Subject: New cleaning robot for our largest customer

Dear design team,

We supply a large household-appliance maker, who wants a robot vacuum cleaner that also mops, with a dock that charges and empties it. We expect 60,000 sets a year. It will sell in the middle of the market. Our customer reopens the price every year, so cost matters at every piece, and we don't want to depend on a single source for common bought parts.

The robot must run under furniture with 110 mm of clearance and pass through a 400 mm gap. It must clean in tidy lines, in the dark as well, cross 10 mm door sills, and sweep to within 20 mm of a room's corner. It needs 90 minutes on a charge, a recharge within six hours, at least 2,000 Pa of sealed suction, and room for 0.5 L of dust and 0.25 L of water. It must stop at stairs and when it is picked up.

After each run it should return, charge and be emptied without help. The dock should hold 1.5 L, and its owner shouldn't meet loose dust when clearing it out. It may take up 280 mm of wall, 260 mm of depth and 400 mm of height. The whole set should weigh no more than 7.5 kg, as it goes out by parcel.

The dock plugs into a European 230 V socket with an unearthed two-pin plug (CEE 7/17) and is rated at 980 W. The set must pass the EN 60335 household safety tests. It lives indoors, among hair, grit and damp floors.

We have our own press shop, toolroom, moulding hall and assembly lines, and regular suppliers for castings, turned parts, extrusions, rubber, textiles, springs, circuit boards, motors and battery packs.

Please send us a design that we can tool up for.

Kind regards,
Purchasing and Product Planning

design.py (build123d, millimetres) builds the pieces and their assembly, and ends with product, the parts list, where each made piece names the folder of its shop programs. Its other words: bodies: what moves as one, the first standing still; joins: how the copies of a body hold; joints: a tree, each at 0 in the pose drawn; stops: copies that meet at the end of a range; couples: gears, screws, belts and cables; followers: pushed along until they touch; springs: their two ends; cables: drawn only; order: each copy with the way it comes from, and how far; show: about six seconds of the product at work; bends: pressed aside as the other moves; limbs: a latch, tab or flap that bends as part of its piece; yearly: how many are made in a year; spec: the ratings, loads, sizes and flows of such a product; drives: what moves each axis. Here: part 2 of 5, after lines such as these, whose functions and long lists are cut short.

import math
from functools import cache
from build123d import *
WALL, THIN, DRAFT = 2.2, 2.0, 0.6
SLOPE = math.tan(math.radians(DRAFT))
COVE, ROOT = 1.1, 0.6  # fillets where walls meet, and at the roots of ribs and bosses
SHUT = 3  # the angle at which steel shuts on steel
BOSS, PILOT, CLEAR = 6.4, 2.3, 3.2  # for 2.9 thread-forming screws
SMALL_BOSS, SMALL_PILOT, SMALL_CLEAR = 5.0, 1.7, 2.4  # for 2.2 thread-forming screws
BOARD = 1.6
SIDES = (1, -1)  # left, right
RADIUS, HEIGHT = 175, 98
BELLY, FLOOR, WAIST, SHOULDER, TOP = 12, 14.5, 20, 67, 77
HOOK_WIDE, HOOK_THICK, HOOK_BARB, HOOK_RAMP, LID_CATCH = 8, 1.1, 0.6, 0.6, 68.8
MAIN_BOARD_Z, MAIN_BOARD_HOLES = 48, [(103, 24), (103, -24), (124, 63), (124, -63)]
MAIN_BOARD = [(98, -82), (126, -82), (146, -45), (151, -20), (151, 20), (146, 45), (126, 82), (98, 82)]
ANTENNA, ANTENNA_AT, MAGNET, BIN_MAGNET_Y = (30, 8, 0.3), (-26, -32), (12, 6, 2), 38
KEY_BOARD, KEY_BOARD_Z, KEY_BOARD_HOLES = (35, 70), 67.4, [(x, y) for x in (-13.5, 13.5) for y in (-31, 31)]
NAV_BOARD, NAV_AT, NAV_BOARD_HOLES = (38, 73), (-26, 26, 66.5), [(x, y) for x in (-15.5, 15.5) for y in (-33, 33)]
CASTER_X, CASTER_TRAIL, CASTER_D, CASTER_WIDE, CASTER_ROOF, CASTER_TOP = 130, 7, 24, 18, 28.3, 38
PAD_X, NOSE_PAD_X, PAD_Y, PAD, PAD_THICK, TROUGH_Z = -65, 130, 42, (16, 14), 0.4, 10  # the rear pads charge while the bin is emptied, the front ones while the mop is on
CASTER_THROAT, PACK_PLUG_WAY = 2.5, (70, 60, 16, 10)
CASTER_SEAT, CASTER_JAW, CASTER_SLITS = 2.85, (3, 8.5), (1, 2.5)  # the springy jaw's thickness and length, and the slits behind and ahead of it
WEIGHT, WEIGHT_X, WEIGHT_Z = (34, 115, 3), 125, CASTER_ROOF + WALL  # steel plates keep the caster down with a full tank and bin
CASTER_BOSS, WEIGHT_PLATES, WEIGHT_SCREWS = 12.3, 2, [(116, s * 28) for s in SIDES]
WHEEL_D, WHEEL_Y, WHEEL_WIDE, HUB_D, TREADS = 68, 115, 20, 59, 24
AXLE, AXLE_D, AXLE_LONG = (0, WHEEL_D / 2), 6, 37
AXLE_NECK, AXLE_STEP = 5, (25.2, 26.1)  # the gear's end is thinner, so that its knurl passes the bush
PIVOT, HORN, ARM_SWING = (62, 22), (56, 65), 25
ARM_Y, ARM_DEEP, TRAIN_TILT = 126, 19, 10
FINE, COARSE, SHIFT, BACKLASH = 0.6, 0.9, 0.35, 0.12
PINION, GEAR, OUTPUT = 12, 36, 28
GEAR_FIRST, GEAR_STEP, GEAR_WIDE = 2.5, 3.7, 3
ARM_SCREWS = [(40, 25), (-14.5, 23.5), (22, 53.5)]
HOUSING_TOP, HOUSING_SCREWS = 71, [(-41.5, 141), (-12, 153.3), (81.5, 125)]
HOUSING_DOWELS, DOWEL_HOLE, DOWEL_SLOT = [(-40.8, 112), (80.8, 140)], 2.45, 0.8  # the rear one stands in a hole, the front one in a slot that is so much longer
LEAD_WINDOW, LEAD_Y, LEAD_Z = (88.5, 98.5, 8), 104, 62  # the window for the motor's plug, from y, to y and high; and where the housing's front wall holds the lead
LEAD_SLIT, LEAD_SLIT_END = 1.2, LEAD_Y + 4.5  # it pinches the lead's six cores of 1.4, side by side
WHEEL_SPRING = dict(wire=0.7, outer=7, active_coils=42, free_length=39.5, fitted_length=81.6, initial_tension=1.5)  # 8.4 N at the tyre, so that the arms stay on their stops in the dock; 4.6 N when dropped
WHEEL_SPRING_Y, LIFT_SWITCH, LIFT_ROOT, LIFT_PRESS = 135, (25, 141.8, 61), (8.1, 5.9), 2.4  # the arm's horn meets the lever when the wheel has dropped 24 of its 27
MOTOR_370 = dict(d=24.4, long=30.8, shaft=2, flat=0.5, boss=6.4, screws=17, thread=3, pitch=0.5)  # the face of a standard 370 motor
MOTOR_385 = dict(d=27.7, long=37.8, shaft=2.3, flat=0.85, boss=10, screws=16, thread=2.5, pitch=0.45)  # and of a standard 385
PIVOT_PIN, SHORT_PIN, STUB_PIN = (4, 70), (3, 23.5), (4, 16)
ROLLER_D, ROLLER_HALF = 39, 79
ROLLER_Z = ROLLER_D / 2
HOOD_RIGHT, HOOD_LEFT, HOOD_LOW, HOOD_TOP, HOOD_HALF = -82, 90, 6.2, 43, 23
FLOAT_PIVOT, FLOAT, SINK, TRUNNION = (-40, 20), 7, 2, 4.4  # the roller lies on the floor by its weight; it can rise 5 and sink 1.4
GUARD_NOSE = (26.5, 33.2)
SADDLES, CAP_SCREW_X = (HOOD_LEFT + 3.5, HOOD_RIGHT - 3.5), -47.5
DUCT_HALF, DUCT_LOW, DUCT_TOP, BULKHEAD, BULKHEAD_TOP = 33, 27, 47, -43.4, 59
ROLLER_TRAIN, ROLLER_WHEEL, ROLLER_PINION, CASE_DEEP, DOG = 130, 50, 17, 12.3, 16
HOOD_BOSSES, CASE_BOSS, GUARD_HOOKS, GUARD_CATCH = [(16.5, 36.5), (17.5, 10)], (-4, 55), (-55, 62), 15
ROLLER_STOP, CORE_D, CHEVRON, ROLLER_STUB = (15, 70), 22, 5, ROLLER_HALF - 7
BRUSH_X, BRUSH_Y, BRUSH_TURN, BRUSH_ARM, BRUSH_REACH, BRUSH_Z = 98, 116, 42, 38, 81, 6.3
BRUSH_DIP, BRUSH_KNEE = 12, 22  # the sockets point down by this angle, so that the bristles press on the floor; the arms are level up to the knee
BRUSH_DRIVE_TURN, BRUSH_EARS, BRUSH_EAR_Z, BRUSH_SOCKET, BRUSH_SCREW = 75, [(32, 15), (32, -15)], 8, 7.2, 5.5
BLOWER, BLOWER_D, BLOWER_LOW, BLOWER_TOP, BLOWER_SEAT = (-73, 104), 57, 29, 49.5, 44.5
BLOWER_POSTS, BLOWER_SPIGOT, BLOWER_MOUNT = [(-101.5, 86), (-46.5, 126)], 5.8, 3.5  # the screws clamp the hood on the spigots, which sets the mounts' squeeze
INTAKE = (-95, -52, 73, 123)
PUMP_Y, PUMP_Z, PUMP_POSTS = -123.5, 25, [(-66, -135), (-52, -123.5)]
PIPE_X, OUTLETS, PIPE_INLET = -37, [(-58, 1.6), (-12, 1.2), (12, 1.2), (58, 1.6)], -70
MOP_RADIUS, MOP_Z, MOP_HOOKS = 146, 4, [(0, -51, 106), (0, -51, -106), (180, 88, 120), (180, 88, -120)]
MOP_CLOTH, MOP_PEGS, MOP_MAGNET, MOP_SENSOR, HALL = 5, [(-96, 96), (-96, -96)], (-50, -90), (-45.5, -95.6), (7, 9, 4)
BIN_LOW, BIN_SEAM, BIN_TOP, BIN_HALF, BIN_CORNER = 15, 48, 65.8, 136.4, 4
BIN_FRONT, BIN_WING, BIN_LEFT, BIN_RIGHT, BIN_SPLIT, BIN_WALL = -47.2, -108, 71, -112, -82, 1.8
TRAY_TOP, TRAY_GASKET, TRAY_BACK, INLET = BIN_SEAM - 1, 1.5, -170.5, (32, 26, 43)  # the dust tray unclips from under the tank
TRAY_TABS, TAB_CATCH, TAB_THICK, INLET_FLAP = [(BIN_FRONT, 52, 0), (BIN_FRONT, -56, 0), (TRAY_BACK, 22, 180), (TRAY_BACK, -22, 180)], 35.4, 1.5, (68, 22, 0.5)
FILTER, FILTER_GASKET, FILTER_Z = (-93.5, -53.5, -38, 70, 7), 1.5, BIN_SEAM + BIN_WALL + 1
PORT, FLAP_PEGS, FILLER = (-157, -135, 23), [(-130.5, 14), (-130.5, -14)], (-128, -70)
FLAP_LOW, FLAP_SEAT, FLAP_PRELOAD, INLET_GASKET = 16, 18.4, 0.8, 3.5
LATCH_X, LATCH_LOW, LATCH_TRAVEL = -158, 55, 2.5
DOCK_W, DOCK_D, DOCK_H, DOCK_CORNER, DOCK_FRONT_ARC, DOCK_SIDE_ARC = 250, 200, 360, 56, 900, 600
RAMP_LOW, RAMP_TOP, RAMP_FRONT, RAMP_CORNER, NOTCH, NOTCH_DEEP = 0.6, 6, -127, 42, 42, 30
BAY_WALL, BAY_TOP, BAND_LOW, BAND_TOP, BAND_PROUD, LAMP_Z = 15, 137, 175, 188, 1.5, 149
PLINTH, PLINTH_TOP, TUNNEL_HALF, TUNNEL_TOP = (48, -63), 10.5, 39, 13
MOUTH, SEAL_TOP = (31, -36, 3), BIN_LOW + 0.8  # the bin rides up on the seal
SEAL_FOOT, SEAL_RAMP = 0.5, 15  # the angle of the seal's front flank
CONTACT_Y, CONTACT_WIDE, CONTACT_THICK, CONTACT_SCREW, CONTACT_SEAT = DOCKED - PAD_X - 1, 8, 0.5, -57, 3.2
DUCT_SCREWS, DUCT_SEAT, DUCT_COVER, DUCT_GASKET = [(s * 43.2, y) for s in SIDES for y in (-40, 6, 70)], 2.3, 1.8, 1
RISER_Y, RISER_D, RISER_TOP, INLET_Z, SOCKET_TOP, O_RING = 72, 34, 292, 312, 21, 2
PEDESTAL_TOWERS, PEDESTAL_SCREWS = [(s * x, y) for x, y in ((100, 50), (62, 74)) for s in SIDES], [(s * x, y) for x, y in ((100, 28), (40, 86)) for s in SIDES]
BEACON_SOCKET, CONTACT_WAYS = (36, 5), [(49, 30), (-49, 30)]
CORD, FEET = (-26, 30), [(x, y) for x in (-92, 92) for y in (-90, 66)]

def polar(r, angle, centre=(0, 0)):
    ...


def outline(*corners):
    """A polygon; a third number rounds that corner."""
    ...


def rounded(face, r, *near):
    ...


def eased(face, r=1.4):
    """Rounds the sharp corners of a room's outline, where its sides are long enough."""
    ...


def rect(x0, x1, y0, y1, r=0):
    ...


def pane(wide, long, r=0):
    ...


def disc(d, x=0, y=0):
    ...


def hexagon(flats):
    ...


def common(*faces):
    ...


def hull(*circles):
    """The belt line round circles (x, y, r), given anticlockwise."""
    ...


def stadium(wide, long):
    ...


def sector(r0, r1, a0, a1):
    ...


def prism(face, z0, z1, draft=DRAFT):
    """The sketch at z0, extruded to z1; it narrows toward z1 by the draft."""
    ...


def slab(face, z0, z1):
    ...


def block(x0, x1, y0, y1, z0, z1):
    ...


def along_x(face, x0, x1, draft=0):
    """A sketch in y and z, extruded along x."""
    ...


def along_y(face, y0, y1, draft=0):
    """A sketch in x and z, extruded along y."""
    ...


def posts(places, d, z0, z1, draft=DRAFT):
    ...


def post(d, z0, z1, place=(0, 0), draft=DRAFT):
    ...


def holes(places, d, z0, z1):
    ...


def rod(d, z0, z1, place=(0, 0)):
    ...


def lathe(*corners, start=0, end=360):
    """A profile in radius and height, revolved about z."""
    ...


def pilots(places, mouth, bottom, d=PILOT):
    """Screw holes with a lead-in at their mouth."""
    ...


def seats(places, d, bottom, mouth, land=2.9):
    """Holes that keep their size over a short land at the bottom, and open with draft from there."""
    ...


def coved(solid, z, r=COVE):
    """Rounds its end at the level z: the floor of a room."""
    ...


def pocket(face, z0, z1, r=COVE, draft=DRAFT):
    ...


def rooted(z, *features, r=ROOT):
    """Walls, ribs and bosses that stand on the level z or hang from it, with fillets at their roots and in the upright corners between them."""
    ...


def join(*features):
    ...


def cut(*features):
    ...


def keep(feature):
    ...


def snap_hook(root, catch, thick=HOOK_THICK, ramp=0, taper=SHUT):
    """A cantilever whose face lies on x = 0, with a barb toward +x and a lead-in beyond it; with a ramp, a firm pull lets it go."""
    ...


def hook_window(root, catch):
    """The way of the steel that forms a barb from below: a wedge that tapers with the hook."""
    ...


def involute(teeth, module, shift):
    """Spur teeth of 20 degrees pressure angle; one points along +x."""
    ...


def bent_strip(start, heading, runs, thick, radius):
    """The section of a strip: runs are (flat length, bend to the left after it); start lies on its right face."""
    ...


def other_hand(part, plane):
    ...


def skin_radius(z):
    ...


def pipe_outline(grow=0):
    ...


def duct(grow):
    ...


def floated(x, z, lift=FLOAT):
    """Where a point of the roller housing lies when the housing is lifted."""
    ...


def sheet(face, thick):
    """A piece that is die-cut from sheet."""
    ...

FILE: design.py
def caster_eye():
    """The axle's seat, with a throat below it: the roller is prised out downward to clear hair."""
    x, z, half = -CASTER_TRAIL, CASTER_D / 2, CASTER_THROAT / 2
    return (disc(CASTER_SEAT, x, z) + outline((x - half, z), (x - half, z - 1.4), (x - half - 1, z - 4.5), (x + half + 1, z - 4.5), (x + half, z - 1.4), (x + half, z))).faces()[0]


def caster_slits():
    """They free the jaw ahead of the axle: it springs aside, and then presses the axle into the stiff jaw behind."""
    (thick, long), (rear, front) = CASTER_JAW, CASTER_SLITS
    face, axle = CASTER_THROAT / 2 - CASTER_TRAIL, CASTER_D / 2
    slits = (face - rear / 2, axle, rear / 2), (face + thick + front / 2, axle - 4, front / 2)
    return [hull((x, low, r), (x, axle + long, r - (axle + long - low) * SLOPE)) for x, low, r in slits]


def make_caster_fork():
    half, axle, roof = CASTER_WIDE / 2 + 0.3, CASTER_D / 2, CASTER_ROOF - 0.6
    with BuildPart() as fork:
        join(lathe((2, roof - 1.8), (18.6, roof - 1.8, 1), (18.9, 16), (20.7, 16), (20.4, roof, 2.6), (6.4, roof), (6.4, CASTER_ROOF), (4.05, CASTER_ROOF), (3.95, CASTER_TOP + 0.2), (0, CASTER_TOP + 0.2), (0, roof - 1.8)))
        cheek = outline((-18, roof - 1), (-15, 16), (-CASTER_TRAIL - 4, axle - 4, 3), (-CASTER_TRAIL + 4, axle - 4, 3), (8, 16), (12, roof - 1))
        cheeks = [along_y(cheek, *sorted((s * (half - 1), s * (half + 4)))) & prism(rect(-15.5, 20, *sorted((s * (half - 0.15), s * (half + 2.5)))), roof - 1.8, 5) for s in SIDES]
        join(rooted(roof - 1.8, *cheeks) & rod(39.6, 0, roof))
        cut(pilots([(0, 0)], CASTER_TOP + 0.2, roof - 0.6), [along_y(gap, -15, 15) for gap in (caster_eye(), *caster_slits())])
    return fork.part


def make_caster_roller():
    r, half = CASTER_D / 2, CASTER_WIDE / 2
    with BuildPart() as roller:
        with BuildSketch(Plane.XZ):
            with BuildLine():
                Polyline((r - 1.6, half - 0.6), (r - 3.2, half - 0.6), (r - 3.4, 1), (3.3, 1), (3.2, half), (1.64, half), (1.55, 0), (r, 0))
                RadiusArc((r, 0), (r - 1.6, half - 0.6), -23)
            make_face()
            mirror(about=Plane.XZ)
        revolve(axis=Axis.Z)
    return roller.part


def make_counterweight():  # it lies on the caster's well, round the boss
    wide, long, thick = WEIGHT
    with BuildPart() as weight:
        extrude(Pos(WEIGHT_X, 0) * pane(wide, long, 3), amount=thick, dir=(0, 0, 1))
        cut(rod(CASTER_BOSS + 2 * ROOT, 0, thick, (CASTER_X, 0)), holes(WEIGHT_SCREWS, CLEAR, 0, thick))
    return weight.part


TUFTS, TUFT_D, TUFT_DEEP = (0, 120, 240), 3.4, 8
TUFT_MOUTH = Pos(BRUSH_ARM, 0, BRUSH_Z) * Rot(0, BRUSH_DIP, 0)
BRUSH_ARM_ROWS = [(Pos(10.5, 0, BRUSH_Z), 4), (Pos(BRUSH_KNEE, 0, BRUSH_Z), 4), (TUFT_MOUTH * Pos(-11, 0), 4), (TUFT_MOUTH * Pos(-9, 0), 5.6), (TUFT_MOUTH, 5.6)]  # place and diameter


def tuft_sockets():
    return [Rot(0, 0, a) * TUFT_MOUTH * along_x(disc(TUFT_D), -TUFT_DEEP, 0) for a in TUFTS]


def make_brush_hub():  # its soft arms fold back at a wall
    arm = Solid.make_loft([place * (Plane.YZ * disc(d).outer_wire()) for place, d in BRUSH_ARM_ROWS], ruled=True)
    with BuildPart() as hub:
        join(lathe((0, 3.4), (10.5, 3.4), (12, BRUSH_Z), (11.8, BELLY - 0.8), (10, BELLY - 0.8), (9.8, 5.4), (4.6, 5.4), (4.5, BELLY - 0.8), (0, BELLY - 0.8)), [Rot(0, 0, a) * arm for a in TUFTS])
        cut(tuft_sockets(), prism(pane(5.1, 5.1), BRUSH_SOCKET, BELLY, -DRAFT), rod(SMALL_CLEAR, BRUSH_SCREW, BRUSH_SOCKET), rod(4.8, 3, BRUSH_SCREW))
    return hub.part


def make_brush_tuft():  # drawn as the floor bends it; free, it is straight and its tip lies 2.6 below the floor
    rows = [(BRUSH_ARM + 12, 4.8, 2.8, 4.1), (BRUSH_ARM + 28, 7, 2, 1.9), (BRUSH_REACH, 9, 1.4, 0.72)]
    with BuildPart() as tuft:
        loft([TUFT_MOUTH * (Plane.YZ * pane(TUFT_D, TUFT_D, 0.45 * TUFT_D)), *[Plane.YZ.offset(x) * Pos(0, z) * pane(wide, high, 0.45 * high) for x, wide, high, z in rows]])
        join(TUFT_MOUTH * along_x(disc(TUFT_D), 1.1 - TUFT_DEEP, 0))
    return tuft.part


# ---------------------------------------------------------------- robot: wheel modules
# Arm pieces and gears have the robot's x and z as their x and y, and z outward.

FINE_MESH, COARSE_MESH = FINE * (PINION + GEAR) / 2, COARSE * (PINION + OUTPUT) / 2
WHEEL_RATIO = (GEAR / PINION) ** 3 * OUTPUT / PINION
WHEEL_MOTOR, *GEAR_PINS = [polar(COARSE_MESH + k * FINE_MESH, TRAIN_TILT, AXLE) for k in (3, 2, 1, 0)]
GEAR_LEVELS = [GEAR_FIRST + k * GEAR_STEP for k in range(3)]
WHEEL_MOTOR_SCREWS = [polar(s * MOTOR_370["screws"] / 2, TRAIN_TILT + 90, WHEEL_MOTOR) for s in SIDES]
OUTPUT_Z, BUSH_SEAT, ARM_END, ARM_TUBE = 9.3, -0.8, 16.5, -40.2


def arm_outline(inset=0):
    return hull((*AXLE, ARM_END - inset), (*PIVOT, 7 - inset), (*WHEEL_MOTOR, 15 - inset))


def horn_ear():
    return hull((*HORN, 3.7), (WHEEL_MOTOR[0] - 2, WHEEL_MOTOR[1] + 8, 6.5))


@cache
def make_right_arm():
    with BuildPart() as arm:
        join(prism(arm_outline(), THIN, ARM_DEEP), pocket(arm_outline(), THIN, 0, THIN - 0.1), slab(horn_ear(), 0, THIN))
        cut(coved(prism(arm_outline(1.9), THIN, ARM_DEEP, -DRAFT / 1.2), THIN, ROOT))
        join(posts(ARM_SCREWS, SMALL_BOSS + 0.4, THIN, ARM_DEEP), posts(ARM_SCREWS, SMALL_BOSS + 0.4, THIN, 0), post(4.2, THIN, ARM_DEEP + THIN, HORN), post(8.6, 0, ARM_DEEP, PIVOT), rooted(0, post(8.8, 0, ARM_TUBE, PIVOT), r=0.5), post(14, 0, -2, AXLE),
             post(4.6, THIN, GEAR_FIRST - 0.15, GEAR_PINS[0]), rooted(THIN, [post(4.6, THIN, z - 0.15, p) for p, z in zip(GEAR_PINS[1:], GEAR_LEVELS[1:])], post(14, THIN, OUTPUT_Z - 0.3, AXLE)))
        cut(pilots(ARM_SCREWS, ARM_DEEP, ARM_DEEP - 5.2, SMALL_PILOT), posts(ARM_SCREWS, 3, 0, ARM_DEEP - 6.6), seats(GEAR_PINS, 2.04, 0.8, ARM_DEEP), rod(MOTOR_370["boss"] + 0.1, 0, THIN, WHEEL_MOTOR), holes(WHEEL_MOTOR_SCREWS, CLEAR, 0, THIN),
            Pos(*AXLE) * lathe((0, -2), (3.3, -2), (3.3, BUSH_SEAT), (4.96, BUSH_SEAT), (4.96, 1.3), (5.08, OUTPUT_Z - 0.7), (5.3, OUTPUT_Z - 0.3), (0, OUTPUT_Z - 0.3)),
            Pos(*PIVOT) * lathe((0, ARM_TUBE), (2.5, ARM_TUBE), (2.06, 0), (2.24, ARM_DEEP), (0, ARM_DEEP)))
    return arm.part


@cache
def make_right_arm_cover():
    outside = ARM_DEEP + THIN
    with BuildPart() as cover:
        join(slab(arm_outline(0.2), ARM_DEEP, outside), slab(horn_ear(), ARM_DEEP, outside), holes(ARM_SCREWS, SMALL_BOSS + 0.6, ARM_DEEP, outside), post(8, outside, outside + 2.3, PIVOT), holes(GEAR_PINS, 4.6, outside, outside + 1.2))
        join(slab(arm_outline(2) - arm_outline(3), ARM_DEEP - 0.5, ARM_DEEP) - holes(ARM_SCREWS + [PIVOT], 9, 0, outside),  # the lap that keeps the grease in
             [post(4.6, ARM_DEEP, z + GEAR_WIDE + 4.35, p) for p, z in zip(GEAR_PINS[:2], GEAR_LEVELS)], rod(9, ARM_DEEP - 0.4, ARM_DEEP, AXLE))
        cut(seats(GEAR_PINS, 2.04, outside, 0), rod(3.95, ARM_DEEP, outside, HORN), rod(AXLE_NECK + 0.1, 0, outside, AXLE), post(4.24, ARM_DEEP, outside + 3, PIVOT), holes(ARM_SCREWS, SMALL_CLEAR, ARM_DEEP, outside))
    return cover.part


def make_left_arm():
    return other_hand(make_right_arm(), Plane.XY)


def make_left_arm_cover():
    return other_hand(make_right_arm_cover(), Plane.XY)


def motor_pinion(shaft, flat, **_):
    with BuildPart() as pinion:
        extrude(involute(PINION, FINE, SHIFT), amount=3.6, dir=(0, 0, 1))
        cut(rod(shaft - 0.04, 0, 4) - block(flat - 0.02, 2, -2, 2, 0, 4))
    return pinion.part


def make_motor_pinion():
    return motor_pinion(**MOTOR_370)


def make_roller_pinion():
    return motor_pinion(**MOTOR_385)


def gate_pip(teeth, module):
    """Where a pip on a cluster's web takes the gate, clear of the hub's running face."""
    return teeth * module / 2 + 0.6, 0


def cluster(wheel, wheel_wide, teeth, module, pinion_wide):
    """A fine wheel with a dished web, and a pinion on top of it."""
    with BuildPart() as gear:
        extrude(involute(wheel, FINE, -SHIFT), amount=wheel_wide, dir=(0, 0, 1))
        join(slab(involute(teeth, module, SHIFT), wheel_wide, wheel_wide + pinion_wide))
        cut(prism(disc(wheel * FINE - 5) - disc(5.6), 0, 1.2, 5))
        join(post(2.2, 1.2, 0, gate_pip(teeth, module), 5))
        if module == COARSE:
            cut(prism(disc(teeth * module - 4.4) - disc(4.6), 0, wheel_wide + 1, 2))
        cut(rod(2.12, 0, wheel_wide + pinion_wide))
    return gear.part


def make_cluster_gear():
    return cluster(GEAR, GEAR_WIDE, PINION, FINE, 4.2)


def make_final_cluster():
    return cluster(GEAR, GEAR_WIDE, PINION, COARSE, 5.9)


def make_output_gear():
    with BuildPart() as gear:
        extrude(Pos(0, 0, 4.1) * involute(OUTPUT, COARSE, -SHIFT), amount=5, dir=(0, 0, 1))
        cut(prism(disc(18.6) - disc(9.4), 4.1, 6.8, 3))
        join(post(9.4, 4.1, 0))
        cut(lathe((0, 0), (AXLE_D / 2 + 0.1, 0), (AXLE_NECK / 2 - 0.04, 1.1), (AXLE_NECK / 2 - 0.04, 10), (0, 10)))
    return gear.part


PIN_EDGE = 0.4


def knurled_pin(d, long):
    """A pin that is knurled where plastic grips it; the knurl is drawn plain"""
    with BuildPart() as pin:
        with BuildSketch():
            Circle(d / 2)
        extrude(amount=long)
        chamfer(pin.edges().filter_by(GeomType.CIRCLE), PIN_EDGE)
    return pin.part


AXLE_PROFILE = [(0, 0), (AXLE_D / 2 - PIN_EDGE, 0), (AXLE_D / 2, PIN_EDGE), (AXLE_D / 2, AXLE_STEP[0]), (AXLE_NECK / 2, AXLE_STEP[1]), (AXLE_NECK / 2, AXLE_LONG - PIN_EDGE), (AXLE_NECK / 2 - PIN_EDGE, AXLE_LONG), (0, AXLE_LONG)]


def make_axle():  # the knurls under hub and gear are drawn plain
    with BuildPart() as axle:
        join(lathe(*AXLE_PROFILE))
    return axle.part


def make_pivot_pin():
    return knurled_pin(*PIVOT_PIN)


def make_short_pin():  # carries the caster's roller, and the roller's gear
    return knurled_pin(*SHORT_PIN)


def make_roller_stub():
    return knurled_pin(*STUB_PIN)


HUB_FACE, HUB_DRILL, HUB_REAM, HUB_DEEP = WHEEL_WIDE / 2 - 1.3, 5.8, AXLE_D - 0.08, 14.8


def hub_bore(low=HUB_REAM, high=HUB_REAM):
    """Reamed straight, so that the wheel runs true on its axle."""
    foot = HUB_FACE - HUB_DEEP
    return lathe((0, foot - 0.3 * low), (low / 2, foot), (high / 2, HUB_FACE - 0.4), (HUB_REAM / 2 + 0.4, HUB_FACE), (0, HUB_FACE))


@cache
def make_wheel_hub():
    r, half, boss = HUB_D / 2, WHEEL_WIDE / 2, 5.2
    rim, spoke_top, spoke = r - 1.8, half - 6, rect(0, r, -0.6, 0.6)
    cell = (sector(boss, rim, 0, 60) - spoke - Rot(0, 0, 60) * spoke).face()
    with BuildPart() as hub:
        join(lathe((0, -half), (r - 0.1, -half), (r + 0.15, half), (rim + 0.1, half), (rim, spoke_top), (boss, spoke_top), (boss - 0.1, HUB_FACE), (0, HUB_FACE)))
        cut([Rot(0, 0, 60 * k) * pocket(cell.fillet_2d(COVE, cell.vertices()), spoke_top, THIN - half, 0.8) for k in range(6)])
        cut(hub_bore(), slab(disc(46) - disc(44), -half, 0.4 - half))
    return hub.part


def make_tyre():
    r, half = WHEEL_D / 2, WHEEL_WIDE / 2
    with BuildPart() as tyre:
        join(lathe((HUB_D / 2 - 0.1, -half), (r - 0.4, -half, 0.8), (r, 0), (r - 0.4, half, 0.8), (HUB_D / 2 + 0.15, half)))
        cut([Rot(0, 0, 360 * (k + (s + 1) / 4) / TREADS) * prism(rect(r - 2, r + 2, -1.7, 1.7), s * half, 0, 1) for k in range(TREADS) for s in SIDES])
    return tyre.part


def housing_outline(inset=0):
    x0, x1, x2, y0, y1, y2, r = -39 + inset, 30 + inset, 79 - inset, 83.5 + inset, 101 + inset, 151.6 - inset, 5 - inset
    return outline((x0, y1, r), (x1, y1, 1 + inset), (x1, y0, r), (x2, y0, r), (x2, y2, r + 1), (x0, y2, r))


def swung(x, z):
    """Where a point of the wheel arm lies when the wheel has dropped."""
    dx, dz = x - PIVOT[0], z - PIVOT[1]
    return polar(math.hypot(dx, dz), math.degrees(math.atan2(dz, dx)) + ARM_SWING, PIVOT)


SPRING_ANCHOR = HORN[0] - 2.1 - WHEEL_SPRING["fitted_length"]


def anchor_window():
    """The wedge of steel that forms the barb of the spring's hook from above."""
    wedge = Pos(SPRING_ANCHOR, WHEEL_SPRING_Y) * prism(rect(-6, 0, -2.2, 2.2), HOUSING_TOP, HORN[1] - 3, SHUT)
    return wedge & block(-50, SPRING_ANCHOR - 3.3, 100, 150, 0, HOUSING_TOP)


def lead_window():
    """The window for the motor's plug, and the slit that its lead is pressed into from there, past a rounded mouth."""
    inboard, outboard, high = LEAD_WINDOW
    upper = [(inboard, high / 2, 1.5), (outboard, high / 2, 1.5), (outboard, LEAD_SLIT / 2, 1), (LEAD_SLIT_END, LEAD_SLIT / 2, 0.5)]
    return Pos(0, LEAD_Z) * outline(*[(y, -z, r) for y, z, r in upper], *upper[::-1])


def housing_holes():
    """The pivot pin's seats, and windows that pass the plugs of lift switch and motor."""
    return [along_y(disc(4.02, *PIVOT), 70, 87), along_y(rect(-33, -23, 59.5, 66.5, 1.5), 70, 104.5)], [along_y(disc(3.94, *PIVOT), 148, 165)], [along_x(lead_window(), 76, 90)]


@cache
def make_left_wheel_housing():
    roof, stop, (rear, front) = HOUSING_TOP - THIN, swung(*HORN), HOUSING_DOWELS
    slot = lambda wide: Pos(*front) * Rot(0, 0, math.degrees(math.atan2(rear[0] - front[0], front[1] - rear[1]))) * stadium(wide, wide + DOWEL_SLOT)  # it points at the other dowel
    with BuildPart() as housing:
        join(pocket(housing_outline(), FLOOR, HOUSING_TOP, COVE + THIN), posts(HOUSING_SCREWS, BOSS, FLOOR, FLOOR + 8.5), post(SMALL_BOSS, FLOOR, FLOOR + 2.8, rear), prism(slot(SMALL_BOSS), FLOOR, FLOOR + 2.8))
        cut(pocket(housing_outline(THIN), FLOOR, roof))
        # the rib that stops the arm at both ends, the spring's hook, and the lift switch's boss with the rib that squares it
        join(rooted(roof, prism(rect(-4, stop[0] - 3.7, ARM_Y + 0.2, ARM_Y + 2), roof, stop[1] - 1.5), prism(rect(-4, -1.5, ARM_Y + 0.2, ARM_Y + 4.8), roof, AXLE[1] + ARM_END - 0.08)),
             prism(rect(SPRING_ANCHOR - 3.4, SPRING_ANCHOR, WHEEL_SPRING_Y - 2.1, WHEEL_SPRING_Y + 2.1), roof, HORN[1] - 5),
             block(SPRING_ANCHOR - 5.4, SPRING_ANCHOR - 1, WHEEL_SPRING_Y - 1.7, WHEEL_SPRING_Y + 1.7, HORN[1] - 5, HORN[1] - 3), post(SMALL_BOSS, roof, LIFT_SWITCH[2], LIFT_SWITCH),
             Pos(*LIFT_SWITCH[:2]) * prism(rect(-4, 8, 2.95, 4.6), roof, LIFT_SWITCH[2] - 1.6), Pos(*LIFT_SWITCH[:2]) * prism(rect(-0.8, 0.8, 2, 3.5), roof, LIFT_SWITCH[2]))
        cut(pilots([rear], FLOOR, FLOOR + 2.8, DOWEL_HOLE), slab(slot(DOWEL_HOLE), FLOOR, FLOOR + 2.8), prism(slot(DOWEL_HOLE + 0.6), FLOOR, FLOOR + 0.6, 37))
        cut(pilots(HOUSING_SCREWS, FLOOR, FLOOR + 8.5), pilots([LIFT_SWITCH], LIFT_SWITCH[2], roof, SMALL_PILOT), anchor_window(), *housing_holes())
    return housing.part


def make_right_wheel_housing():
    return other_hand(make_left_wheel_housing(), Plane.XZ)


# ---------------------------------------------------------------- robot: roller module

ROLLER_AXIS = (0, ROLLER_Z)
ROLLER_CLUSTER = polar(COARSE * (ROLLER_PINION + OUTPUT) / 2, ROLLER_TRAIN, ROLLER_AXIS)
ROLLER_MOTOR = polar(FINE * (PINION + ROLLER_WHEEL) / 2, ROLLER_TRAIN, ROLLER_CLUSTER)

ROLLER_MOTOR_SCREWS = [polar(s * MOTOR_385["screws"] / 2, ROLLER_TRAIN + 90, ROLLER_MOTOR) for s in SIDES]
ROLLER_RATIO = ROLLER_WHEEL / PINION * OUTPUT / ROLLER_PINION
DOG_CLEAR, DOG_JOURNAL, ROLLER_BUSH = 19.4, 18.8, (4.03, 7, 6)


def hood_ways():
    """The suction mouth, the drive's hole and the slot of the bearing cap."""
    return (along_x(duct(-1.8), -40, 2.8 - HOOD_HALF, 0), along_y(disc(DOG_CLEAR, *ROLLER_AXIS), HOOD_RIGHT - 1, HOOD_RIGHT + 2.8),
            block(-5.1, 5.1, HOOD_LEFT - 2.8, HOOD_LEFT + 1, 0, ROLLER_Z + 5.05))


def make_roller_housing():
    def section(inset, low):
        half = HOOD_HALF - inset
        return outline((half + 0.4, low), (half, HOOD_TOP - inset, 4 - inset), (-half, HOOD_TOP - inset, 22 - inset), (-half - 0.4, low))

    with BuildPart() as hood:
        join(along_y(section(0, HOOD_LOW), HOOD_RIGHT, HOOD_LEFT))
        join(prism(rect(-HOOD_HALF - 0.5, -4, -DUCT_HALF - 2, DUCT_HALF + 2, 1.1), HOOD_LOW, DUCT_TOP + 1.4))
        fillet([edge for edge in hood.edges(Select.NEW) if edge.center().Z > HOOD_TOP - 8], 0.9)
        join(along_x(duct(0), -22, -28, DRAFT))
        fillet(hood.edges(Select.NEW), 0.45)
        join([prism(rect(-HOOD_HALF - 1.2, HOOD_HALF + 1.2, y - 5, y + 5), HOOD_LOW, GUARD_CATCH) for y in GUARD_HOOKS],
             prism(rect(0, HOOD_HALF + 1.2, -4, 4), HOOD_LOW, HOOD_LOW + 2.5))  # this pad takes the gate
        # trailing arms with their trunnions, the peg that stops it on the chassis, and the bosses of the gear case
        for end, way in ((HOOD_LEFT, 1), (HOOD_RIGHT, -1)):
            join(along_x(rect(*sorted((end, end - 3 * way)), FLOAT_PIVOT[1] - 4, FLOAT_PIVOT[1] + 3), -22, FLOAT_PIVOT[0] - 3, DRAFT), along_y(disc(TRUNNION, *FLOAT_PIVOT), end - way, end + 5.6 * way))
        join(along_y(disc(TRUNNION, *floated(15, FLOOR + TRUNNION / 2, SINK)), HOOD_LEFT - 1, HOOD_LEFT + 8), [along_y(disc(BOSS, *p), HOOD_RIGHT, HOOD_RIGHT - CASE_DEEP, DRAFT) for p in HOOD_BOSSES])
        room = (along_y(section(THIN, HOOD_LOW), HOOD_RIGHT, HOOD_LEFT) & prism(rect(-40, 40, HOOD_RIGHT + 1.8, HOOD_LEFT - 1.8), HOOD_LOW, HOOD_TOP)).solid()
        ends = [edge for edge in room.edges() if abs(edge.center().Y) > ROLLER_HALF and edge.center().Z > HOOD_LOW + 1]
        cut(room.fillet(COVE, ends), pocket(rect(1.5 - HOOD_HALF, -6, -DUCT_HALF, DUCT_HALF, 1.4), HOOD_LOW, DUCT_TOP - 0.6, 0.9))
        cut(*hood_ways(), [Plane.XZ * hole for hole in pilots(HOOD_BOSSES, CASE_DEEP - HOOD_RIGHT, 0.5 - HOOD_RIGHT)])
    return hood.part


def case_outline(inset=0):
    circles = [(*ROLLER_AXIS, 16.2), (*HOOD_BOSSES[1], 6.4), (*HOOD_BOSSES[0], 6.4), (*CASE_BOSS, 4.4), (*ROLLER_MOTOR, 15), (*ROLLER_CLUSTER, 18.3)]
    return hull(*[(x, y, r - inset) for x, y, r in circles])


def make_roller_gear_case():
    with BuildPart() as case:
        join(prism(case_outline(), 0, CASE_DEEP))
        cut(coved(prism(case_outline(1.9), THIN, CASE_DEEP, -DRAFT), THIN))
        join(post(BOSS, THIN, CASE_DEEP, CASE_BOSS), rod(4.6, THIN, THIN + 0.2, ROLLER_CLUSTER))
        cut(holes(HOOD_BOSSES, BOSS + 0.15, 0, THIN), pilots([CASE_BOSS], CASE_DEEP, 1.5), rod(DOG_CLEAR, 0, THIN, ROLLER_AXIS), rod(2.04, 0, 3, ROLLER_CLUSTER),
            rod(MOTOR_385["boss"] + 0.1, 0, THIN, ROLLER_MOTOR), holes(ROLLER_MOTOR_SCREWS, 2.8, 0, THIN))
    return case.part


def make_roller_gear_cover():
    outside = CASE_DEEP + THIN
    with BuildPart() as cover:
        join(slab(case_outline(0.15), CASE_DEEP, outside), post(7, CASE_DEEP, 7.6, ROLLER_AXIS), rod(4.6, CASE_DEEP - 0.7, outside + 1.2, ROLLER_CLUSTER),
             slab(case_outline(2) - case_outline(3), CASE_DEEP - 0.6, CASE_DEEP) - holes(HOOD_BOSSES + [CASE_BOSS], 9.5, 0, outside))
        cut(holes(HOOD_BOSSES + [CASE_BOSS], CLEAR, CASE_DEEP, outside), rod(2.92, 0, outside, ROLLER_AXIS), rod(2.04, 0, outside, ROLLER_CLUSTER))
    return cover.part


def make_roller_cluster():
    return cluster(ROLLER_WHEEL, 3.5, ROLLER_PINION, COARSE, 5.6)


def make_roller_gear():
    with BuildPart() as gear:
        extrude(Pos(0, 0, 2.3) * involute(OUTPUT, COARSE, -SHIFT), amount=5.1, dir=(0, 0, 1))
        join(post(DOG_JOURNAL, 2.3, -2.8), prism(hexagon(DOG - 0.1), -2.8, -9.5))
        cut(prism(disc(13.2) - disc(6.6), -9.5, 5.2), lathe((0, -9.5), (1.6, -9.5), (1.56, -4), (1.56, 8), (0, 8)))
    return gear.part


def make_roller_seal():  # it rubs on the gear's journal, and keeps grit out of the teeth
    return sheet(disc(25) - disc(DOG_JOURNAL - 0.3), 1)


def core_radius(z):
    return CORE_D / 2 - (z + ROLLER_HALF) * math.tan(math.radians(0.52))


def make_roller_core():
    with BuildPart() as core:
        join(lathe((0, -ROLLER_HALF), (CORE_D / 2, -ROLLER_HALF), (core_radius(ROLLER_HALF), ROLLER_HALF), (0, ROLLER_HALF)))
        cut(prism(hexagon(DOG + 0.1), -ROLLER_HALF, 8 - ROLLER_HALF), post(DOG - 0.3, -ROLLER_HALF, ROLLER_HALF - THIN, draft=0.52))
        join(post(8, ROLLER_HALF - THIN, ROLLER_STUB - 1.6))
        cut(pilots([(0, 0)], ROLLER_HALF, ROLLER_STUB, 3.94))
    return core.part


def core_cone(grow, half=ROLLER_HALF):
    return lathe((0, -half), (core_radius(-half) + grow, -half), (core_radius(half) + grow, half), (0, half))


def chevron(thick):
    """A V of that thickness along the roller, out to its full diameter."""
    half = ROLLER_HALF - 4
    return along_x(outline(*[(y + s * thick / 2, s * z) for s in SIDES for y, z in ((CHEVRON / 2, -half), (-CHEVRON / 2, 0), (CHEVRON / 2, half))]), 5, ROLLER_D) & rod(ROLLER_D, -half - 1, half + 1)


def make_roller_sleeve():
    with BuildPart() as sleeve:
        join(core_cone(1.4, ROLLER_HALF - 2), [Rot(0, 0, 120 * k) * chevron(1.4) for k in range(3)])
        cut(core_cone(0))
    return sleeve.part


def make_bristle_row():
    with BuildPart() as row:
        join(chevron(2.2))
        cut(core_cone(1.4))
        cut([block(14, 20, -6, 6, z - 0.7, z + 0.7) for z in range(-69, 70, 6)])
    return row.part


def make_roller_cap():
    r, deep = ROLLER_BUSH[1] / 2 - 0.04, ROLLER_BUSH[2]
    with BuildPart() as cap:
        join(rod(26, 0, 1.5), prism(pane(10, 10, 1), 1.5, 11.5))
        cut(lathe((0, 0), (r + 0.3, 0), (r + 0.03, 0.4), (r, deep - 2.9), (r, deep), (2.4, deep), (2.35, 9.6), (0, 9.6)))
    return cap.part


def guard_hooks():
    return [Pos(s * (HOOD_HALF + 1.25), y) * Rot(0, 0, 90 + 90 * s) for s in SIDES for y in GUARD_HOOKS]


def make_roller_guard():
    low, (heel, toe) = HOOD_LOW - WALL, GUARD_NOSE
    # its nose is a ramp up to the belly, so that a sill lifts the housing
    side = outline((-28, HOOD_LOW), (-28, low + 1.2), (-26.8, low), (heel, low), (toe, BELLY), (toe - 2.2, BELLY), (heel - 0.3, HOOD_LOW, COVE))
    with BuildPart() as guard:
        join(along_y(side, HOOD_RIGHT - 1, HOOD_LEFT + 3) & (prism(rect(-40, 40, HOOD_RIGHT + 0.3, HOOD_LEFT + 2), HOOD_LOW, BELLY) + prism(rect(-40, 40, HOOD_RIGHT + 0.3, HOOD_LEFT + 2), HOOD_LOW, low, 20)))
        cut(prism(rect(heel - 0.5, toe + 1, -HOOD_RIGHT, HOOD_LEFT + 4), HOOD_LOW, BELLY + 1, -DRAFT))  # the ramp ends short of the wheel housing
        cut(slab(pane(30.4, 2 * ROLLER_HALF - 4, 2), low, HOOD_LOW), [place * hook_window(HOOD_LOW, HOOD_LOW) for place in guard_hooks()])
        join([place * snap_hook(HOOD_LOW, GUARD_CATCH + 0.05, 1.4, HOOK_RAMP) for place in guard_hooks()],
             rooted(HOOD_LOW, [prism(rect(-9, 9, y, y + 1.8), HOOD_LOW, ROLLER_Z - 5.05) for y in (ROLLER_HALF + 2.2, HOOD_LEFT - 4)], r=0.4))  # these carry the bearing cap
    return guard.part


LIP_SECTION, LIP_LONG = [(-22, 4), (-22, 3), (-17.4, 3), (-13.6, 0), (-13, 0.8), (-17, 4)], 150


def make_guard_lip():
    with BuildPart() as lip:
        extrude(outline(*LIP_SECTION), amount=LIP_LONG, dir=(0, 0, 1))
    return lip.part


BELLOWS_END = BULKHEAD - 1.4
BELLOWS_ROWS = [(-24.2, -0.2), (-28.2, -0.2), (-30.6, 2), (-33, 0), (-35.4, 2), (-37.8, 0), (-40.2, 2), (BELLOWS_END, 2)]  # the cuff is stretched over the duct


def bellows_skin(wall):
    return Solid.make_loft([Plane.YZ.offset(x) * duct(grow + wall).outer_wire() for x, grow in BELLOWS_ROWS], ruled=True)


def make_bellows():
    with BuildPart() as bellows:
        join(bellows_skin(1), along_x(duct(7), BELLOWS_END, BULKHEAD))
        cut(bellows_skin(0))
    return bellows.part


def make_inlet_gasket():
    return sheet(duct(7) - duct(2), INLET_GASKET)


def make_pivot_cap():
    reach = FLOAT_PIVOT[0] + 4.6 - CAP_SCREW_X
    with BuildPart() as cap:
        join(slab(outline((-3.2, -3.2, 3), (reach + 0.5, -3.2, 0.5), (reach + 0.5, 3.2, 0.5), (-3.2, 3.2, 3)), 0, 2.4))
        join([slab(rect(reach - 1.8, reach, *sorted((s * 2, s * 3.2))), -1.5, 0) for s in SIDES])  # these cheeks straddle the saddle
        cut(rod(CLEAR, 0, 3))
    return cap.part


# ---------------------------------------------------------------- robot: air and water


def intake_skin():
    return prism(rect(INTAKE[0], INTAKE[1], INTAKE[2] - 20, INTAKE[3], 8), BLOWER_TOP, BIN_TOP)


def make_intake_hood():
    x0, x1, y0, y1 = INTAKE
    with BuildPart() as hood:
        join(intake_skin(), [slab(hull((*p, 4.4), (min(max(p[0], x0 + 5), x1 - 6), min(p[1], y1 - 6), 4.4)), BLOWER_TOP, BLOWER_TOP + THIN) for p in BLOWER_POSTS])
        cut(pocket(rect(x0 + 1.8, x1 - 1.8, y0 - 30, y1 - 1.8, 6.2), BLOWER_TOP, BIN_TOP - 1.8, 0.9), holes(BLOWER_POSTS, CLEAR, BLOWER_TOP, BIN_TOP))
        keep(prism(rect(-120, -30, y0, 150), BIN_TOP, BLOWER_TOP))
    return hood.part


def make_intake_gasket():
    return sheet(rect(INTAKE[0] - 1.6, INTAKE[1] + 1.6, BLOWER_TOP - 2.6, BIN_TOP + 1.4, 1) - rect(INTAKE[0] + 1.8, INTAKE[1] - 1.8, BLOWER_TOP + 0.6, BIN_TOP - 1.8, 1), 3)


def make_exhaust_foam():
    return sheet(pane(24, 16, 1), 6)


def make_blower_mount():
    return sheet(disc(9.6) - disc(BLOWER_SPIGOT), BLOWER_MOUNT)


def make_water_pipe():
    with BuildPart() as pipe:
        join(prism(pipe_outline(), 0, 4.2, 2), post(4, 4, 9.5, (0, PIPE_INLET), 1))
        cut(prism(pipe_outline(-1.8), 0, 2.6, 2), rod(1.8, 0, 10, (0, PIPE_INLET)))
    return pipe.part


def mop_outline():
    return common(disc(2 * MOP_RADIUS), outline((-200, -200), (-43, -200), (-43, -98), (-32, -87), (-32, 87), (-43, 98), (-43, 200), (-200, 200)))


def mop_hooks():
    return [Rot(0, 0, turn) * Pos(x, y * (1 if turn == 0 else -1)) for turn, x, y in MOP_HOOKS]


def make_mop_plate():
    top, outlets = MOP_Z + THIN, [(PIPE_X, y) for y, _ in OUTLETS]
    with BuildPart() as plate:
        join(slab(mop_outline(), MOP_Z, top), [place * slab(pane(13, HOOK_WIDE + 7, 4), MOP_Z, top) for place in mop_hooks()[2:]])  # two ears carry the rear hooks
        join(rooted(top, posts(outlets, 6.6, top, BELLY), prism(sector(135.8, 137.5, 143, 217), top, BELLY - 1), [prism(rect(-104, -46, y - 0.9, y + 0.9), top, BELLY) for y in (-96, 96)],
                    prism(rect(-96.9, -95.1, -96, 96), top, BELLY), posts(MOP_PEGS, 3.1, top, FLOOR - 0.3)),  # the pegs take the drag
             Pos(*MOP_MAGNET) * slab(pane(MAGNET[0] + 2.4, MAGNET[1] + 2.4, 1) - pane(MAGNET[0] + 0.2, MAGNET[1] + 0.2), top, top + 1.5))
        cut(posts(outlets, 3.6, MOP_Z, BELLY), [place * hook_window(top, top) for place in mop_hooks()])
        join([place * snap_hook(top, FLOOR + 0.05, 1.4, HOOK_RAMP) for place in mop_hooks()])
    return plate.part


def make_mop_cloth():  # drawn free: it is 1 thicker than its room, and bears the 2 to 4 N that it takes off the wheel arms' stops
    return sheet(mop_outline(), MOP_CLOTH)


def bin_outline(inset=0):
    """The drawer from above: the body's rear arc, two wings, and a nose between blower and pump."""
    front, wing, left, right, half = BIN_FRONT - inset, BIN_WING - inset, BIN_LEFT - inset, BIN_RIGHT + inset, BIN_HALF - 3 * inset
    nose = outline((-200, -half), (wing, -half), (wing, right, 1 + inset), (front - 7, right, 4 - inset), (front - 7, -80 + inset / 2), (front, -73 + inset / 2), (front, left, 5 - inset), (wing, left, 1 + inset), (wing, half), (-200, half))
    return common(disc(2 * (skin_radius(BIN_SEAM) - inset)), nose)


def tray_outline(inset=0):
    return common(bin_outline(inset), rect(TRAY_BACK + inset, 0, BIN_SPLIT + 0.2 + inset, 200))


def sump_outline(inset=0):
    """The tank reaches down on the right of the dust tray."""
    return common(bin_outline(inset), rect(-200, 0, -200, BIN_SPLIT - 0.2 - inset))


def bin_inlet():
    return along_x(rect(-INLET[0], *INLET, 3), BIN_FRONT - 2.4, BIN_FRONT + 4)


def tray_tabs():
    """Each has the tray's wall on x = 0 and looks along +x."""
    return [Pos(x, y) * Rot(0, 0, turn) for x, y, turn in TRAY_TABS]


def tab_eye(reach=3):
    return block(0, reach, -HOOK_WIDE / 2 - 0.2, HOOK_WIDE / 2 + 0.2, TAB_CATCH - 0.05, TAB_CATCH + 5)


def valve_seat():
    return along_x(disc(8, PUMP_Y, PUMP_Z), BIN_WING - 3, BIN_WING + 1)


def flap_outline(grow=0):
    return rect(PORT[0] - 2 - grow, PORT[1] + 8 + grow, -PORT[2] - 2 - grow, PORT[2] + 2 + grow, 5 + grow)


def make_bin():  # the dust tray: with the two rear tabs lifted it swings off the tank, open for tipping and washing
    floor, top = BIN_LOW + BIN_WALL, FLAP_SEAT + BIN_WALL
    barb = along_y(outline((-0.5, TAB_CATCH), (0.8, TAB_CATCH), (0.8, TAB_CATCH + 0.6), (-0.5, TAB_CATCH + 3.6)), -HOOK_WIDE / 2, HOOK_WIDE / 2)
    with BuildPart() as tub:
        join(prism(tray_outline(), TRAY_TOP, BIN_LOW), [place * barb for place in tray_tabs()])
        cut(pocket(eased(tray_outline(BIN_WALL)), TRAY_TOP, floor, BIN_WALL / 2), bin_inlet())
        # the flap lies in a recess, clear of the dock's seal
        join(rooted(floor, prism(flap_outline(2.9), floor, top, 8)))
        cut(pocket(flap_outline(1.1), BIN_LOW, FLAP_SEAT, ROOT, 8), slab(rect(PORT[0], PORT[1], -PORT[2], PORT[2], 4), FLAP_SEAT, top), holes(FLAP_PEGS, 3, FLAP_SEAT, top))
    return tub.part


def make_tray_gasket():
    return sheet(tray_outline(0.3) - tray_outline(3.8), TRAY_GASKET)


def make_inlet_flap():  # it hangs behind the inlet: the air lifts it, and dust can't run back
    return sheet(rect(-INLET_FLAP[0] / 2, INLET_FLAP[0] / 2, -INLET_FLAP[1], 0, 2), INLET_FLAP[2])


def tank_skin():
    return prism(bin_outline(), BIN_SEAM, BIN_TOP)


def tank_notches():
    """The filter's mouth and the latch's window."""
    return [prism(rect(FILTER[0], FILTER[1], BIN_LEFT - 6, BIN_LEFT + 4), BIN_SEAM + BIN_WALL, BIN_TOP + 1, -DRAFT), prism(rect(-180, -168, -15, 15), LATCH_LOW - LATCH_TRAVEL, BIN_TOP + 1, -DRAFT)]


def make_tank():
    floor, seat, (x0, x1, y0, y1, _) = BIN_SEAM + BIN_WALL, BIN_TOP - BIN_WALL, FILTER
    with BuildPart() as tank:
        join(tank_skin() & along_x(rect(-BIN_HALF - 0.01, BIN_HALF + 0.01, 30, BIN_TOP + 0.01, BIN_CORNER), -180, 0))
        # the sump, and four tabs whose eyes catch the dust tray
        join(prism(sump_outline(), BIN_SEAM, BIN_LOW), [place * (prism(rect(0.1, 0.1 + TAB_THICK, -7, 7), BIN_SEAM, TAB_CATCH - 3.4) - tab_eye()) for place in tray_tabs()],
             [place * (along_y(outline((-0.5, BIN_SEAM), (0.1 + TAB_THICK, BIN_SEAM), (0.1 + TAB_THICK - 1.2 * SLOPE, BIN_SEAM + 1.2), (-0.5, BIN_SEAM + 4)), -8, 8) & prism(pane(8, 14), BIN_SEAM, BIN_SEAM + 4)) for place in tray_tabs()[:2]])
        join(rooted(BIN_SEAM, prism(sump_outline(), BIN_SEAM, BIN_SEAM - 2)) & prism(bin_outline(1), BIN_SEAM, BIN_LOW))
        # water room, filter room and latch pocket
        water = (bin_outline(BIN_WALL + 0.2) - rect(x0 - 2, 0, y0 - 2, 100) - rect(-200, LATCH_X + 7.4, -19.2, 19.2)).faces().sort_by(SortBy.AREA)[-1]
        latch, sump = common(disc(2 * RADIUS - 5.2), rect(-200, LATCH_X + 5.3, -17.1, 17.1)), eased(sump_outline(BIN_WALL + 0.2))
        cut([coved(prism(eased(room), floor, seat, -DRAFT), floor, BIN_WALL / 2) for room in (water, latch)],
            [coved(prism(room, floor, seat, -DRAFT), floor, 0.5) for room in (rect(x0, x1, y0, y1 - 3, ROOT), rect(x1 + 1.9, BIN_FRONT - 2, y0, y1 - 6, ROOT))],
            block(x1 + 1.9, BIN_FRONT - 2, BIN_MAGNET_Y - 3.1, BIN_MAGNET_Y + 3.1, floor, floor + 1))  # the magnet stands square
        cut(slab(cover_outline(-0.1), seat, BIN_TOP + 1), tank_notches(), pocket(sump, floor, BIN_LOW + BIN_WALL, BIN_WALL / 2), prism(sump, floor, floor + 1, -DRAFT), valve_seat())
        # the magnet's seat, the spring's peg and the latch's guides
        join([block(x1 + 1, BIN_FRONT - 1, y - 0.6, y + 0.6, floor, floor + 2.8) for y in (BIN_MAGNET_Y + s * (MAGNET[1] / 2 + 0.7) for s in SIDES)])
        join(post(4.2, floor, floor + 4, (LATCH_X, 0)), [prism(rect(LATCH_X - 7, LATCH_X - 5.2, *sorted((s * 15.3, s * 18))), floor, seat) for s in SIDES])
        cut([slab(rect(x0 + 3, x1 - 3, y, y + 18.8, 2), BIN_SEAM, floor) for y in [y0 + 3 + 20.8 * k for k in range(5)]])
    return tank.part


def cover_outline(inset=0):
    return common(bin_outline(1.2 + inset), rect(-200, 0, inset - 131.8, 131.8 - inset))


def make_tank_cover():
    seat, (x0, x1, y0, y1, high), notch = BIN_TOP - BIN_WALL, FILTER, polar(15, 180, FILLER)
    with BuildPart() as cover:
        join(slab(cover_outline(), seat, BIN_TOP), block(x0 + 0.2, x1 - 0.2, y1 - 1, BIN_LEFT - 0.2, seat, BIN_TOP), slab(hull((*FILLER, 13), (*notch, 6.6)), seat - 1, seat),
             [prism(rect(x, x + 1.3, y0 + 1, y1 - 2), seat, FILTER_Z + high) for x in (x0 + 0.6, x1 - 1.9)])
        cut(rod(18, seat - 1, BIN_TOP, FILLER), rod(23, BIN_TOP - 1.2, BIN_TOP, FILLER), rod(10, BIN_TOP - 1.6, BIN_TOP, notch), block(-180, LATCH_X + 1.4, -8.4, 8.4, seat, BIN_TOP))
    return cover.part


def make_tank_plug():
    with BuildPart() as plug:
        join(lathe((0, 0), (11, 0), (11.3, -1.2), (9.3, -1.2), (9.3, -2.9), (9.7, -3.3), (8.4, -6), (7.3, -6), (7.2, -1.5), (0, -1.5)))
        cut(rod(1.3, -2, 0))  # lets air in as the water goes
    return plug.part


def make_filter_gasket():
    x0, x1, y0, y1, _ = FILTER
    return sheet(rect(x0 + 0.1, x1 - 0.1, y0 + 0.1, y1, 0.5) - rect(x0 + 3.1, x1 - 3.1, y0 + 3.1, y1 - 3, 1), FILTER_GASKET)


def make_emptying_flap():  # drawn free: its rising face presses on the seat until the dock's suction draws it down
    tip, root = PORT[0] - 2, PORT[1] + 8
    side = outline((tip - 1, FLAP_LOW), (root + 1, FLAP_LOW), (root + 1, FLAP_SEAT), (PORT[1] + 1, FLAP_SEAT), (tip - 1, FLAP_SEAT + FLAP_PRELOAD))
    with BuildPart() as flap:
        join(along_y(side, -30, 30) & slab(flap_outline(), FLAP_LOW, FLAP_SEAT + 2),
             [Pos(*p, FLAP_SEAT) * lathe((0, 0), (1.6, 0), (1.6, BIN_WALL), (2, BIN_WALL), (1, BIN_WALL + 2), (0, BIN_WALL + 2)) for p in FLAP_PEGS])
    return flap.part


def make_bin_latch():
    top = BIN_TOP - BIN_WALL
    with BuildPart() as latch:
        join(prism(rect(LATCH_X - 5, LATCH_X + 5, -16.8, 16.8, 1), LATCH_LOW, top), slab(common(disc(2 * RADIUS - 1.2), rect(-180, LATCH_X - 4, -14.7, 14.7)), LATCH_LOW, LATCH_LOW + 2.4),
             along_y(outline((LATCH_X - 4.9, top - 1), (LATCH_X + 1, top - 1), (LATCH_X + 1, top + 1.6), (LATCH_X - 3.9, top + 4.3), (LATCH_X - 4.85, top + 4.3)), -9, 9) & prism(rect(-180, -140, -8, 8), top - 1, 75))
        fillet(latch.edges().filter_by(Axis.Y).sort_by_distance((LATCH_X - 5, 0, LATCH_LOW + 2.4))[0], BIN_WALL / 2)
        cut(pocket(rect(LATCH_X - 3.2, LATCH_X + 3.2, -15, 15, COVE), LATCH_LOW, top - 1.6, BIN_WALL / 2), rod(6.1, top - 3, top - 1.6, (LATCH_X, 0)))  # the spring's seat is flat
        join(post(4.2, top - 1, top - 4, (LATCH_X, 0)))
        cut(post(1.8, top - 4, top - 1.4, (LATCH_X, 0), 0))
    return latch.part


def flat_board(face, places, d):
    with BuildPart() as board:
        extrude(face, amount=BOARD, dir=(0, 0, 1))
        cut(holes(places, d, 0, BOARD))
    return board.part


def make_main_board():
    return flat_board(outline(*MAIN_BOARD), MAIN_BOARD_HOLES, CLEAR)


def make_navigation_board():
    return flat_board(pane(*NAV_BOARD), NAV_BOARD_HOLES, SMALL_CLEAR)


def make_key_board():
    return flat_board(pane(*KEY_BOARD), KEY_BOARD_HOLES, SMALL_CLEAR)


# ---------------------------------------------------------------- dock

TALL_DRAFT = 0.52
TALL_SLOPE = math.tan(math.radians(TALL_DRAFT))
TUB_FLOOR = BAY_TOP + WALL
DOCK_LID_TOP, DOCK_LID_UNDER = DOCK_H + 1, DOCK_H - 1.5


@cache
def squircle(inset=0):
    """The tower from above: four flat arcs with round corners."""
    arcs = [disc(2 * (DOCK_FRONT_ARC - inset), 0, s * (DOCK_FRONT_ARC - DOCK_D / 2)) for s in SIDES] + [Pos(s * (DOCK_SIDE_ARC - DOCK_W / 2), 0) * Rot(0, 0, 90) * disc(2 * (DOCK_SIDE_ARC - inset)) for s in SIDES]
    face = common(*arcs)
    return face.fillet_2d(DOCK_CORNER - inset, face.vertices())


def ramp_outline(inset=0):
    half, front, notch = DOCK_W / 2 + 1.5 - inset, RAMP_FRONT + inset, NOTCH / 2 + inset
    rear = common(squircle(inset - 1.5), rect(-200, 200, 0, 200))
    apron = outline((-half, 0), (-half, front, RAMP_CORNER - inset), (-notch, front, 7 - inset), (-notch, front + NOTCH_DEEP, 14 + inset), (notch, front + NOTCH_DEEP, 14 + inset), (notch, front, 7 - inset),
                    (half, front, RAMP_CORNER - inset), (half, 0))
    return (rear + apron).faces()[0]


def tunnel(inset=0):
    half = TUNNEL_HALF - inset
    return outline((-half, PLINTH[1] + 11 + inset, 4), (half, PLINTH[1] + 11 + inset, 4), (half, RISER_Y + 23 - inset, 26 - inset), (-half, RISER_Y + 23 - inset, 26 - inset))


def mouth(grow=0, front=None):
    half, front, back = MOUTH[0] + grow, front or MOUTH[1] - grow, MOUTH[2] + grow
    return outline((-half, front, 3 + grow), (half, front, 3 + grow), (half, back, 13 + grow), (-half, back, 13 + grow))


CONTACTS = [(s * PAD_Y, CONTACT_SCREW) for s in SIDES]


def make_ramp():
    under, edge = RAMP_TOP - WALL, 2.6
    with BuildPart() as ramp:
        join(slab(ramp_outline(), RAMP_LOW, edge), prism(ramp_outline(), edge, RAMP_TOP, 50))
        steps = prism(rect(-PLINTH[0], PLINTH[0], PLINTH[1], BAY_WALL - 0.3, 3.5), RAMP_TOP, PLINTH_TOP, 20), prism(tunnel(), RAMP_TOP, TUNNEL_TOP, 12)
        join([step.fillet(1, step.edges().group_by(Axis.Z)[-1]) for step in steps], rooted(RAMP_TOP, prism(tunnel(), RAMP_TOP, PLINTH_TOP, 12)),
             rooted(TUNNEL_TOP, post(RISER_D + 7, TUNNEL_TOP, SOCKET_TOP, (0, RISER_Y))), rod(RISER_D + 7 + 2 * ROOT, TUNNEL_TOP - 1, TUNNEL_TOP, (0, RISER_Y)))
        # the hollow underside with its ribs, and the floor duct
        ribs = [block(x - 0.8, x + 0.8, -130, 100, 0, 5) for x in (-108, -76, -54, 54, 76, 108)] + [block(s * 54, s * 130, y - 0.8, y + 0.8, 0, 5) for s in SIDES for y in (-70, -30, 10)]
        cells = prism(ramp_outline(2.2), RAMP_LOW, under, 30) - ribs - slab(tunnel(-0.5), DUCT_SEAT + 0.7 * DUCT_GASKET, RAMP_TOP) - holes(FEET, 11, 2.2, RAMP_TOP)
        cut([coved(cell, under, ROOT) for cell in cells.solids()])
        cut(pocket(tunnel(2), DUCT_SEAT, TUNNEL_TOP - THIN, 0.7, 8), [prism(rect(*sorted((s * (TUNNEL_HALF + 1.6), s * (PLINTH[0] - 2.4))), CONTACT_SCREW + 3.4, BAY_WALL - 3), under, PLINTH_TOP - THIN, 5) for s in SIDES],
            prism(rect(-TUNNEL_HALF + 0.4, TUNNEL_HALF - 0.4, PLINTH[1] + 3, PLINTH[1] + 9.5), under, PLINTH_TOP - THIN, 5))
        join(holes(CONTACTS, BOSS, CONTACT_SEAT, under), holes(DUCT_SCREWS, SMALL_BOSS, DUCT_SEAT, under + 0.5), posts(DUCT_SCREWS, SMALL_BOSS, under + 0.5, PLINTH_TOP - 1.5))
        cut(slab(mouth(1.5), TUNNEL_TOP - THIN - 1, TUNNEL_TOP), rod(RISER_D - 4, RAMP_TOP, TUNNEL_TOP, (0, RISER_Y)), post(RISER_D + 0.5, SOCKET_TOP, TUNNEL_TOP, (0, RISER_Y)),
            rod(RISER_D + 1.6 * O_RING, SOCKET_TOP - 1.4 * O_RING, SOCKET_TOP, (0, RISER_Y)),
            holes(PEDESTAL_TOWERS, CLEAR, 0, RAMP_TOP), holes(CONTACT_WAYS, 8, 0, RAMP_TOP), pilots(DUCT_SCREWS, DUCT_SEAT, PLINTH_TOP - 2.6, SMALL_PILOT), pilots(CONTACTS, CONTACT_SEAT, PLINTH_TOP - 0.8, SMALL_PILOT),
            [slab(rect(x - CONTACT_WIDE / 2 - 0.6, x + CONTACT_WIDE / 2 + 0.6, CONTACT_Y - 11, CONTACT_Y + 11, 1), 0, RAMP_TOP) for x, _ in CONTACTS],
            Pos(0, RAMP_FRONT + NOTCH_DEEP - 6) * lathe((0, RAMP_TOP - 1.4), (10, RAMP_TOP - 1.3), (NOTCH / 2 + 5, RAMP_TOP + 0.05), (0, RAMP_TOP + 0.05)))  # the scoop behind the notch
    return ramp.part


def make_duct_cover():  # it unscrews to clear a clog
    with BuildPart() as cover:
        extrude(tunnel(-0.3), amount=DUCT_COVER, dir=(0, 0, 1))
        join([slab(hull((x, y, 3.6), (0.8 * x, y, 5)), 0, DUCT_COVER) for x, y in DUCT_SCREWS], slab(tunnel(2.4) - tunnel(3.4), DUCT_COVER, DUCT_COVER + 1.2))  # the lip locates it, and backs the gasket
        cut([Pos(*p) * lathe((0, 0), (2.2, 0), (SMALL_CLEAR / 2, 1), (SMALL_CLEAR / 2, DUCT_COVER), (0, DUCT_COVER)) for p in DUCT_SCREWS])
    return cover.part


def make_duct_gasket():
    return sheet(tunnel(-0.3) - tunnel(2.3), DUCT_GASKET)


SEAL_RISE = SEAL_TOP - TUNNEL_TOP - SEAL_FOOT
SEAL_CREST = MOUTH[1] - 5 + SEAL_RISE
SEAL_TOE = SEAL_CREST - SEAL_RISE / math.tan(math.radians(SEAL_RAMP))


def make_port_seal():
    low, foot, lip = TUNNEL_TOP - THIN - 1, TUNNEL_TOP + SEAL_FOOT, mouth(5, SEAL_TOE)
    with BuildPart() as seal:
        join(slab(mouth(1.8), low, TUNNEL_TOP), prism(mouth(2.2), TUNNEL_TOP - THIN, low, 40), slab(lip, TUNNEL_TOP, foot), prism(lip, foot, SEAL_TOP, 45))  # a bead holds it under the roof
        cut(along_x(outline((SEAL_TOE, foot), (SEAL_CREST, SEAL_TOP), (SEAL_TOE, SEAL_TOP)), -TUNNEL_HALF, TUNNEL_HALF))
        cut(prism(mouth(1.6), SEAL_TOP, low, 25))
    return seal.part


CONTACT_RADIUS, CONTACT_TAIL = 1.5, 4
CONTACT_RUNS = [(34.3, 55), (8.8, -55), (3.6, -40), (8.4, 0)]  # the robot's pad presses it down by 2.3, with 1 N


def make_dock_contact():
    """The leaf runs along +x from its screw."""
    with BuildPart() as contact:
        join(along_y(bent_strip((-CONTACT_TAIL, 0), 0, CONTACT_RUNS, CONTACT_THICK, CONTACT_RADIUS), -CONTACT_WIDE / 2, CONTACT_WIDE / 2))
        cut(rod(SMALL_CLEAR, 0, 1))
    return contact.part


def pedestal_outline(inset=0):
    face = common(squircle(inset - 0.6), rect(-200, 200, BAY_WALL + inset, 200))
    return rounded(face, 9 - inset, (-200, BAY_WALL), (200, BAY_WALL))
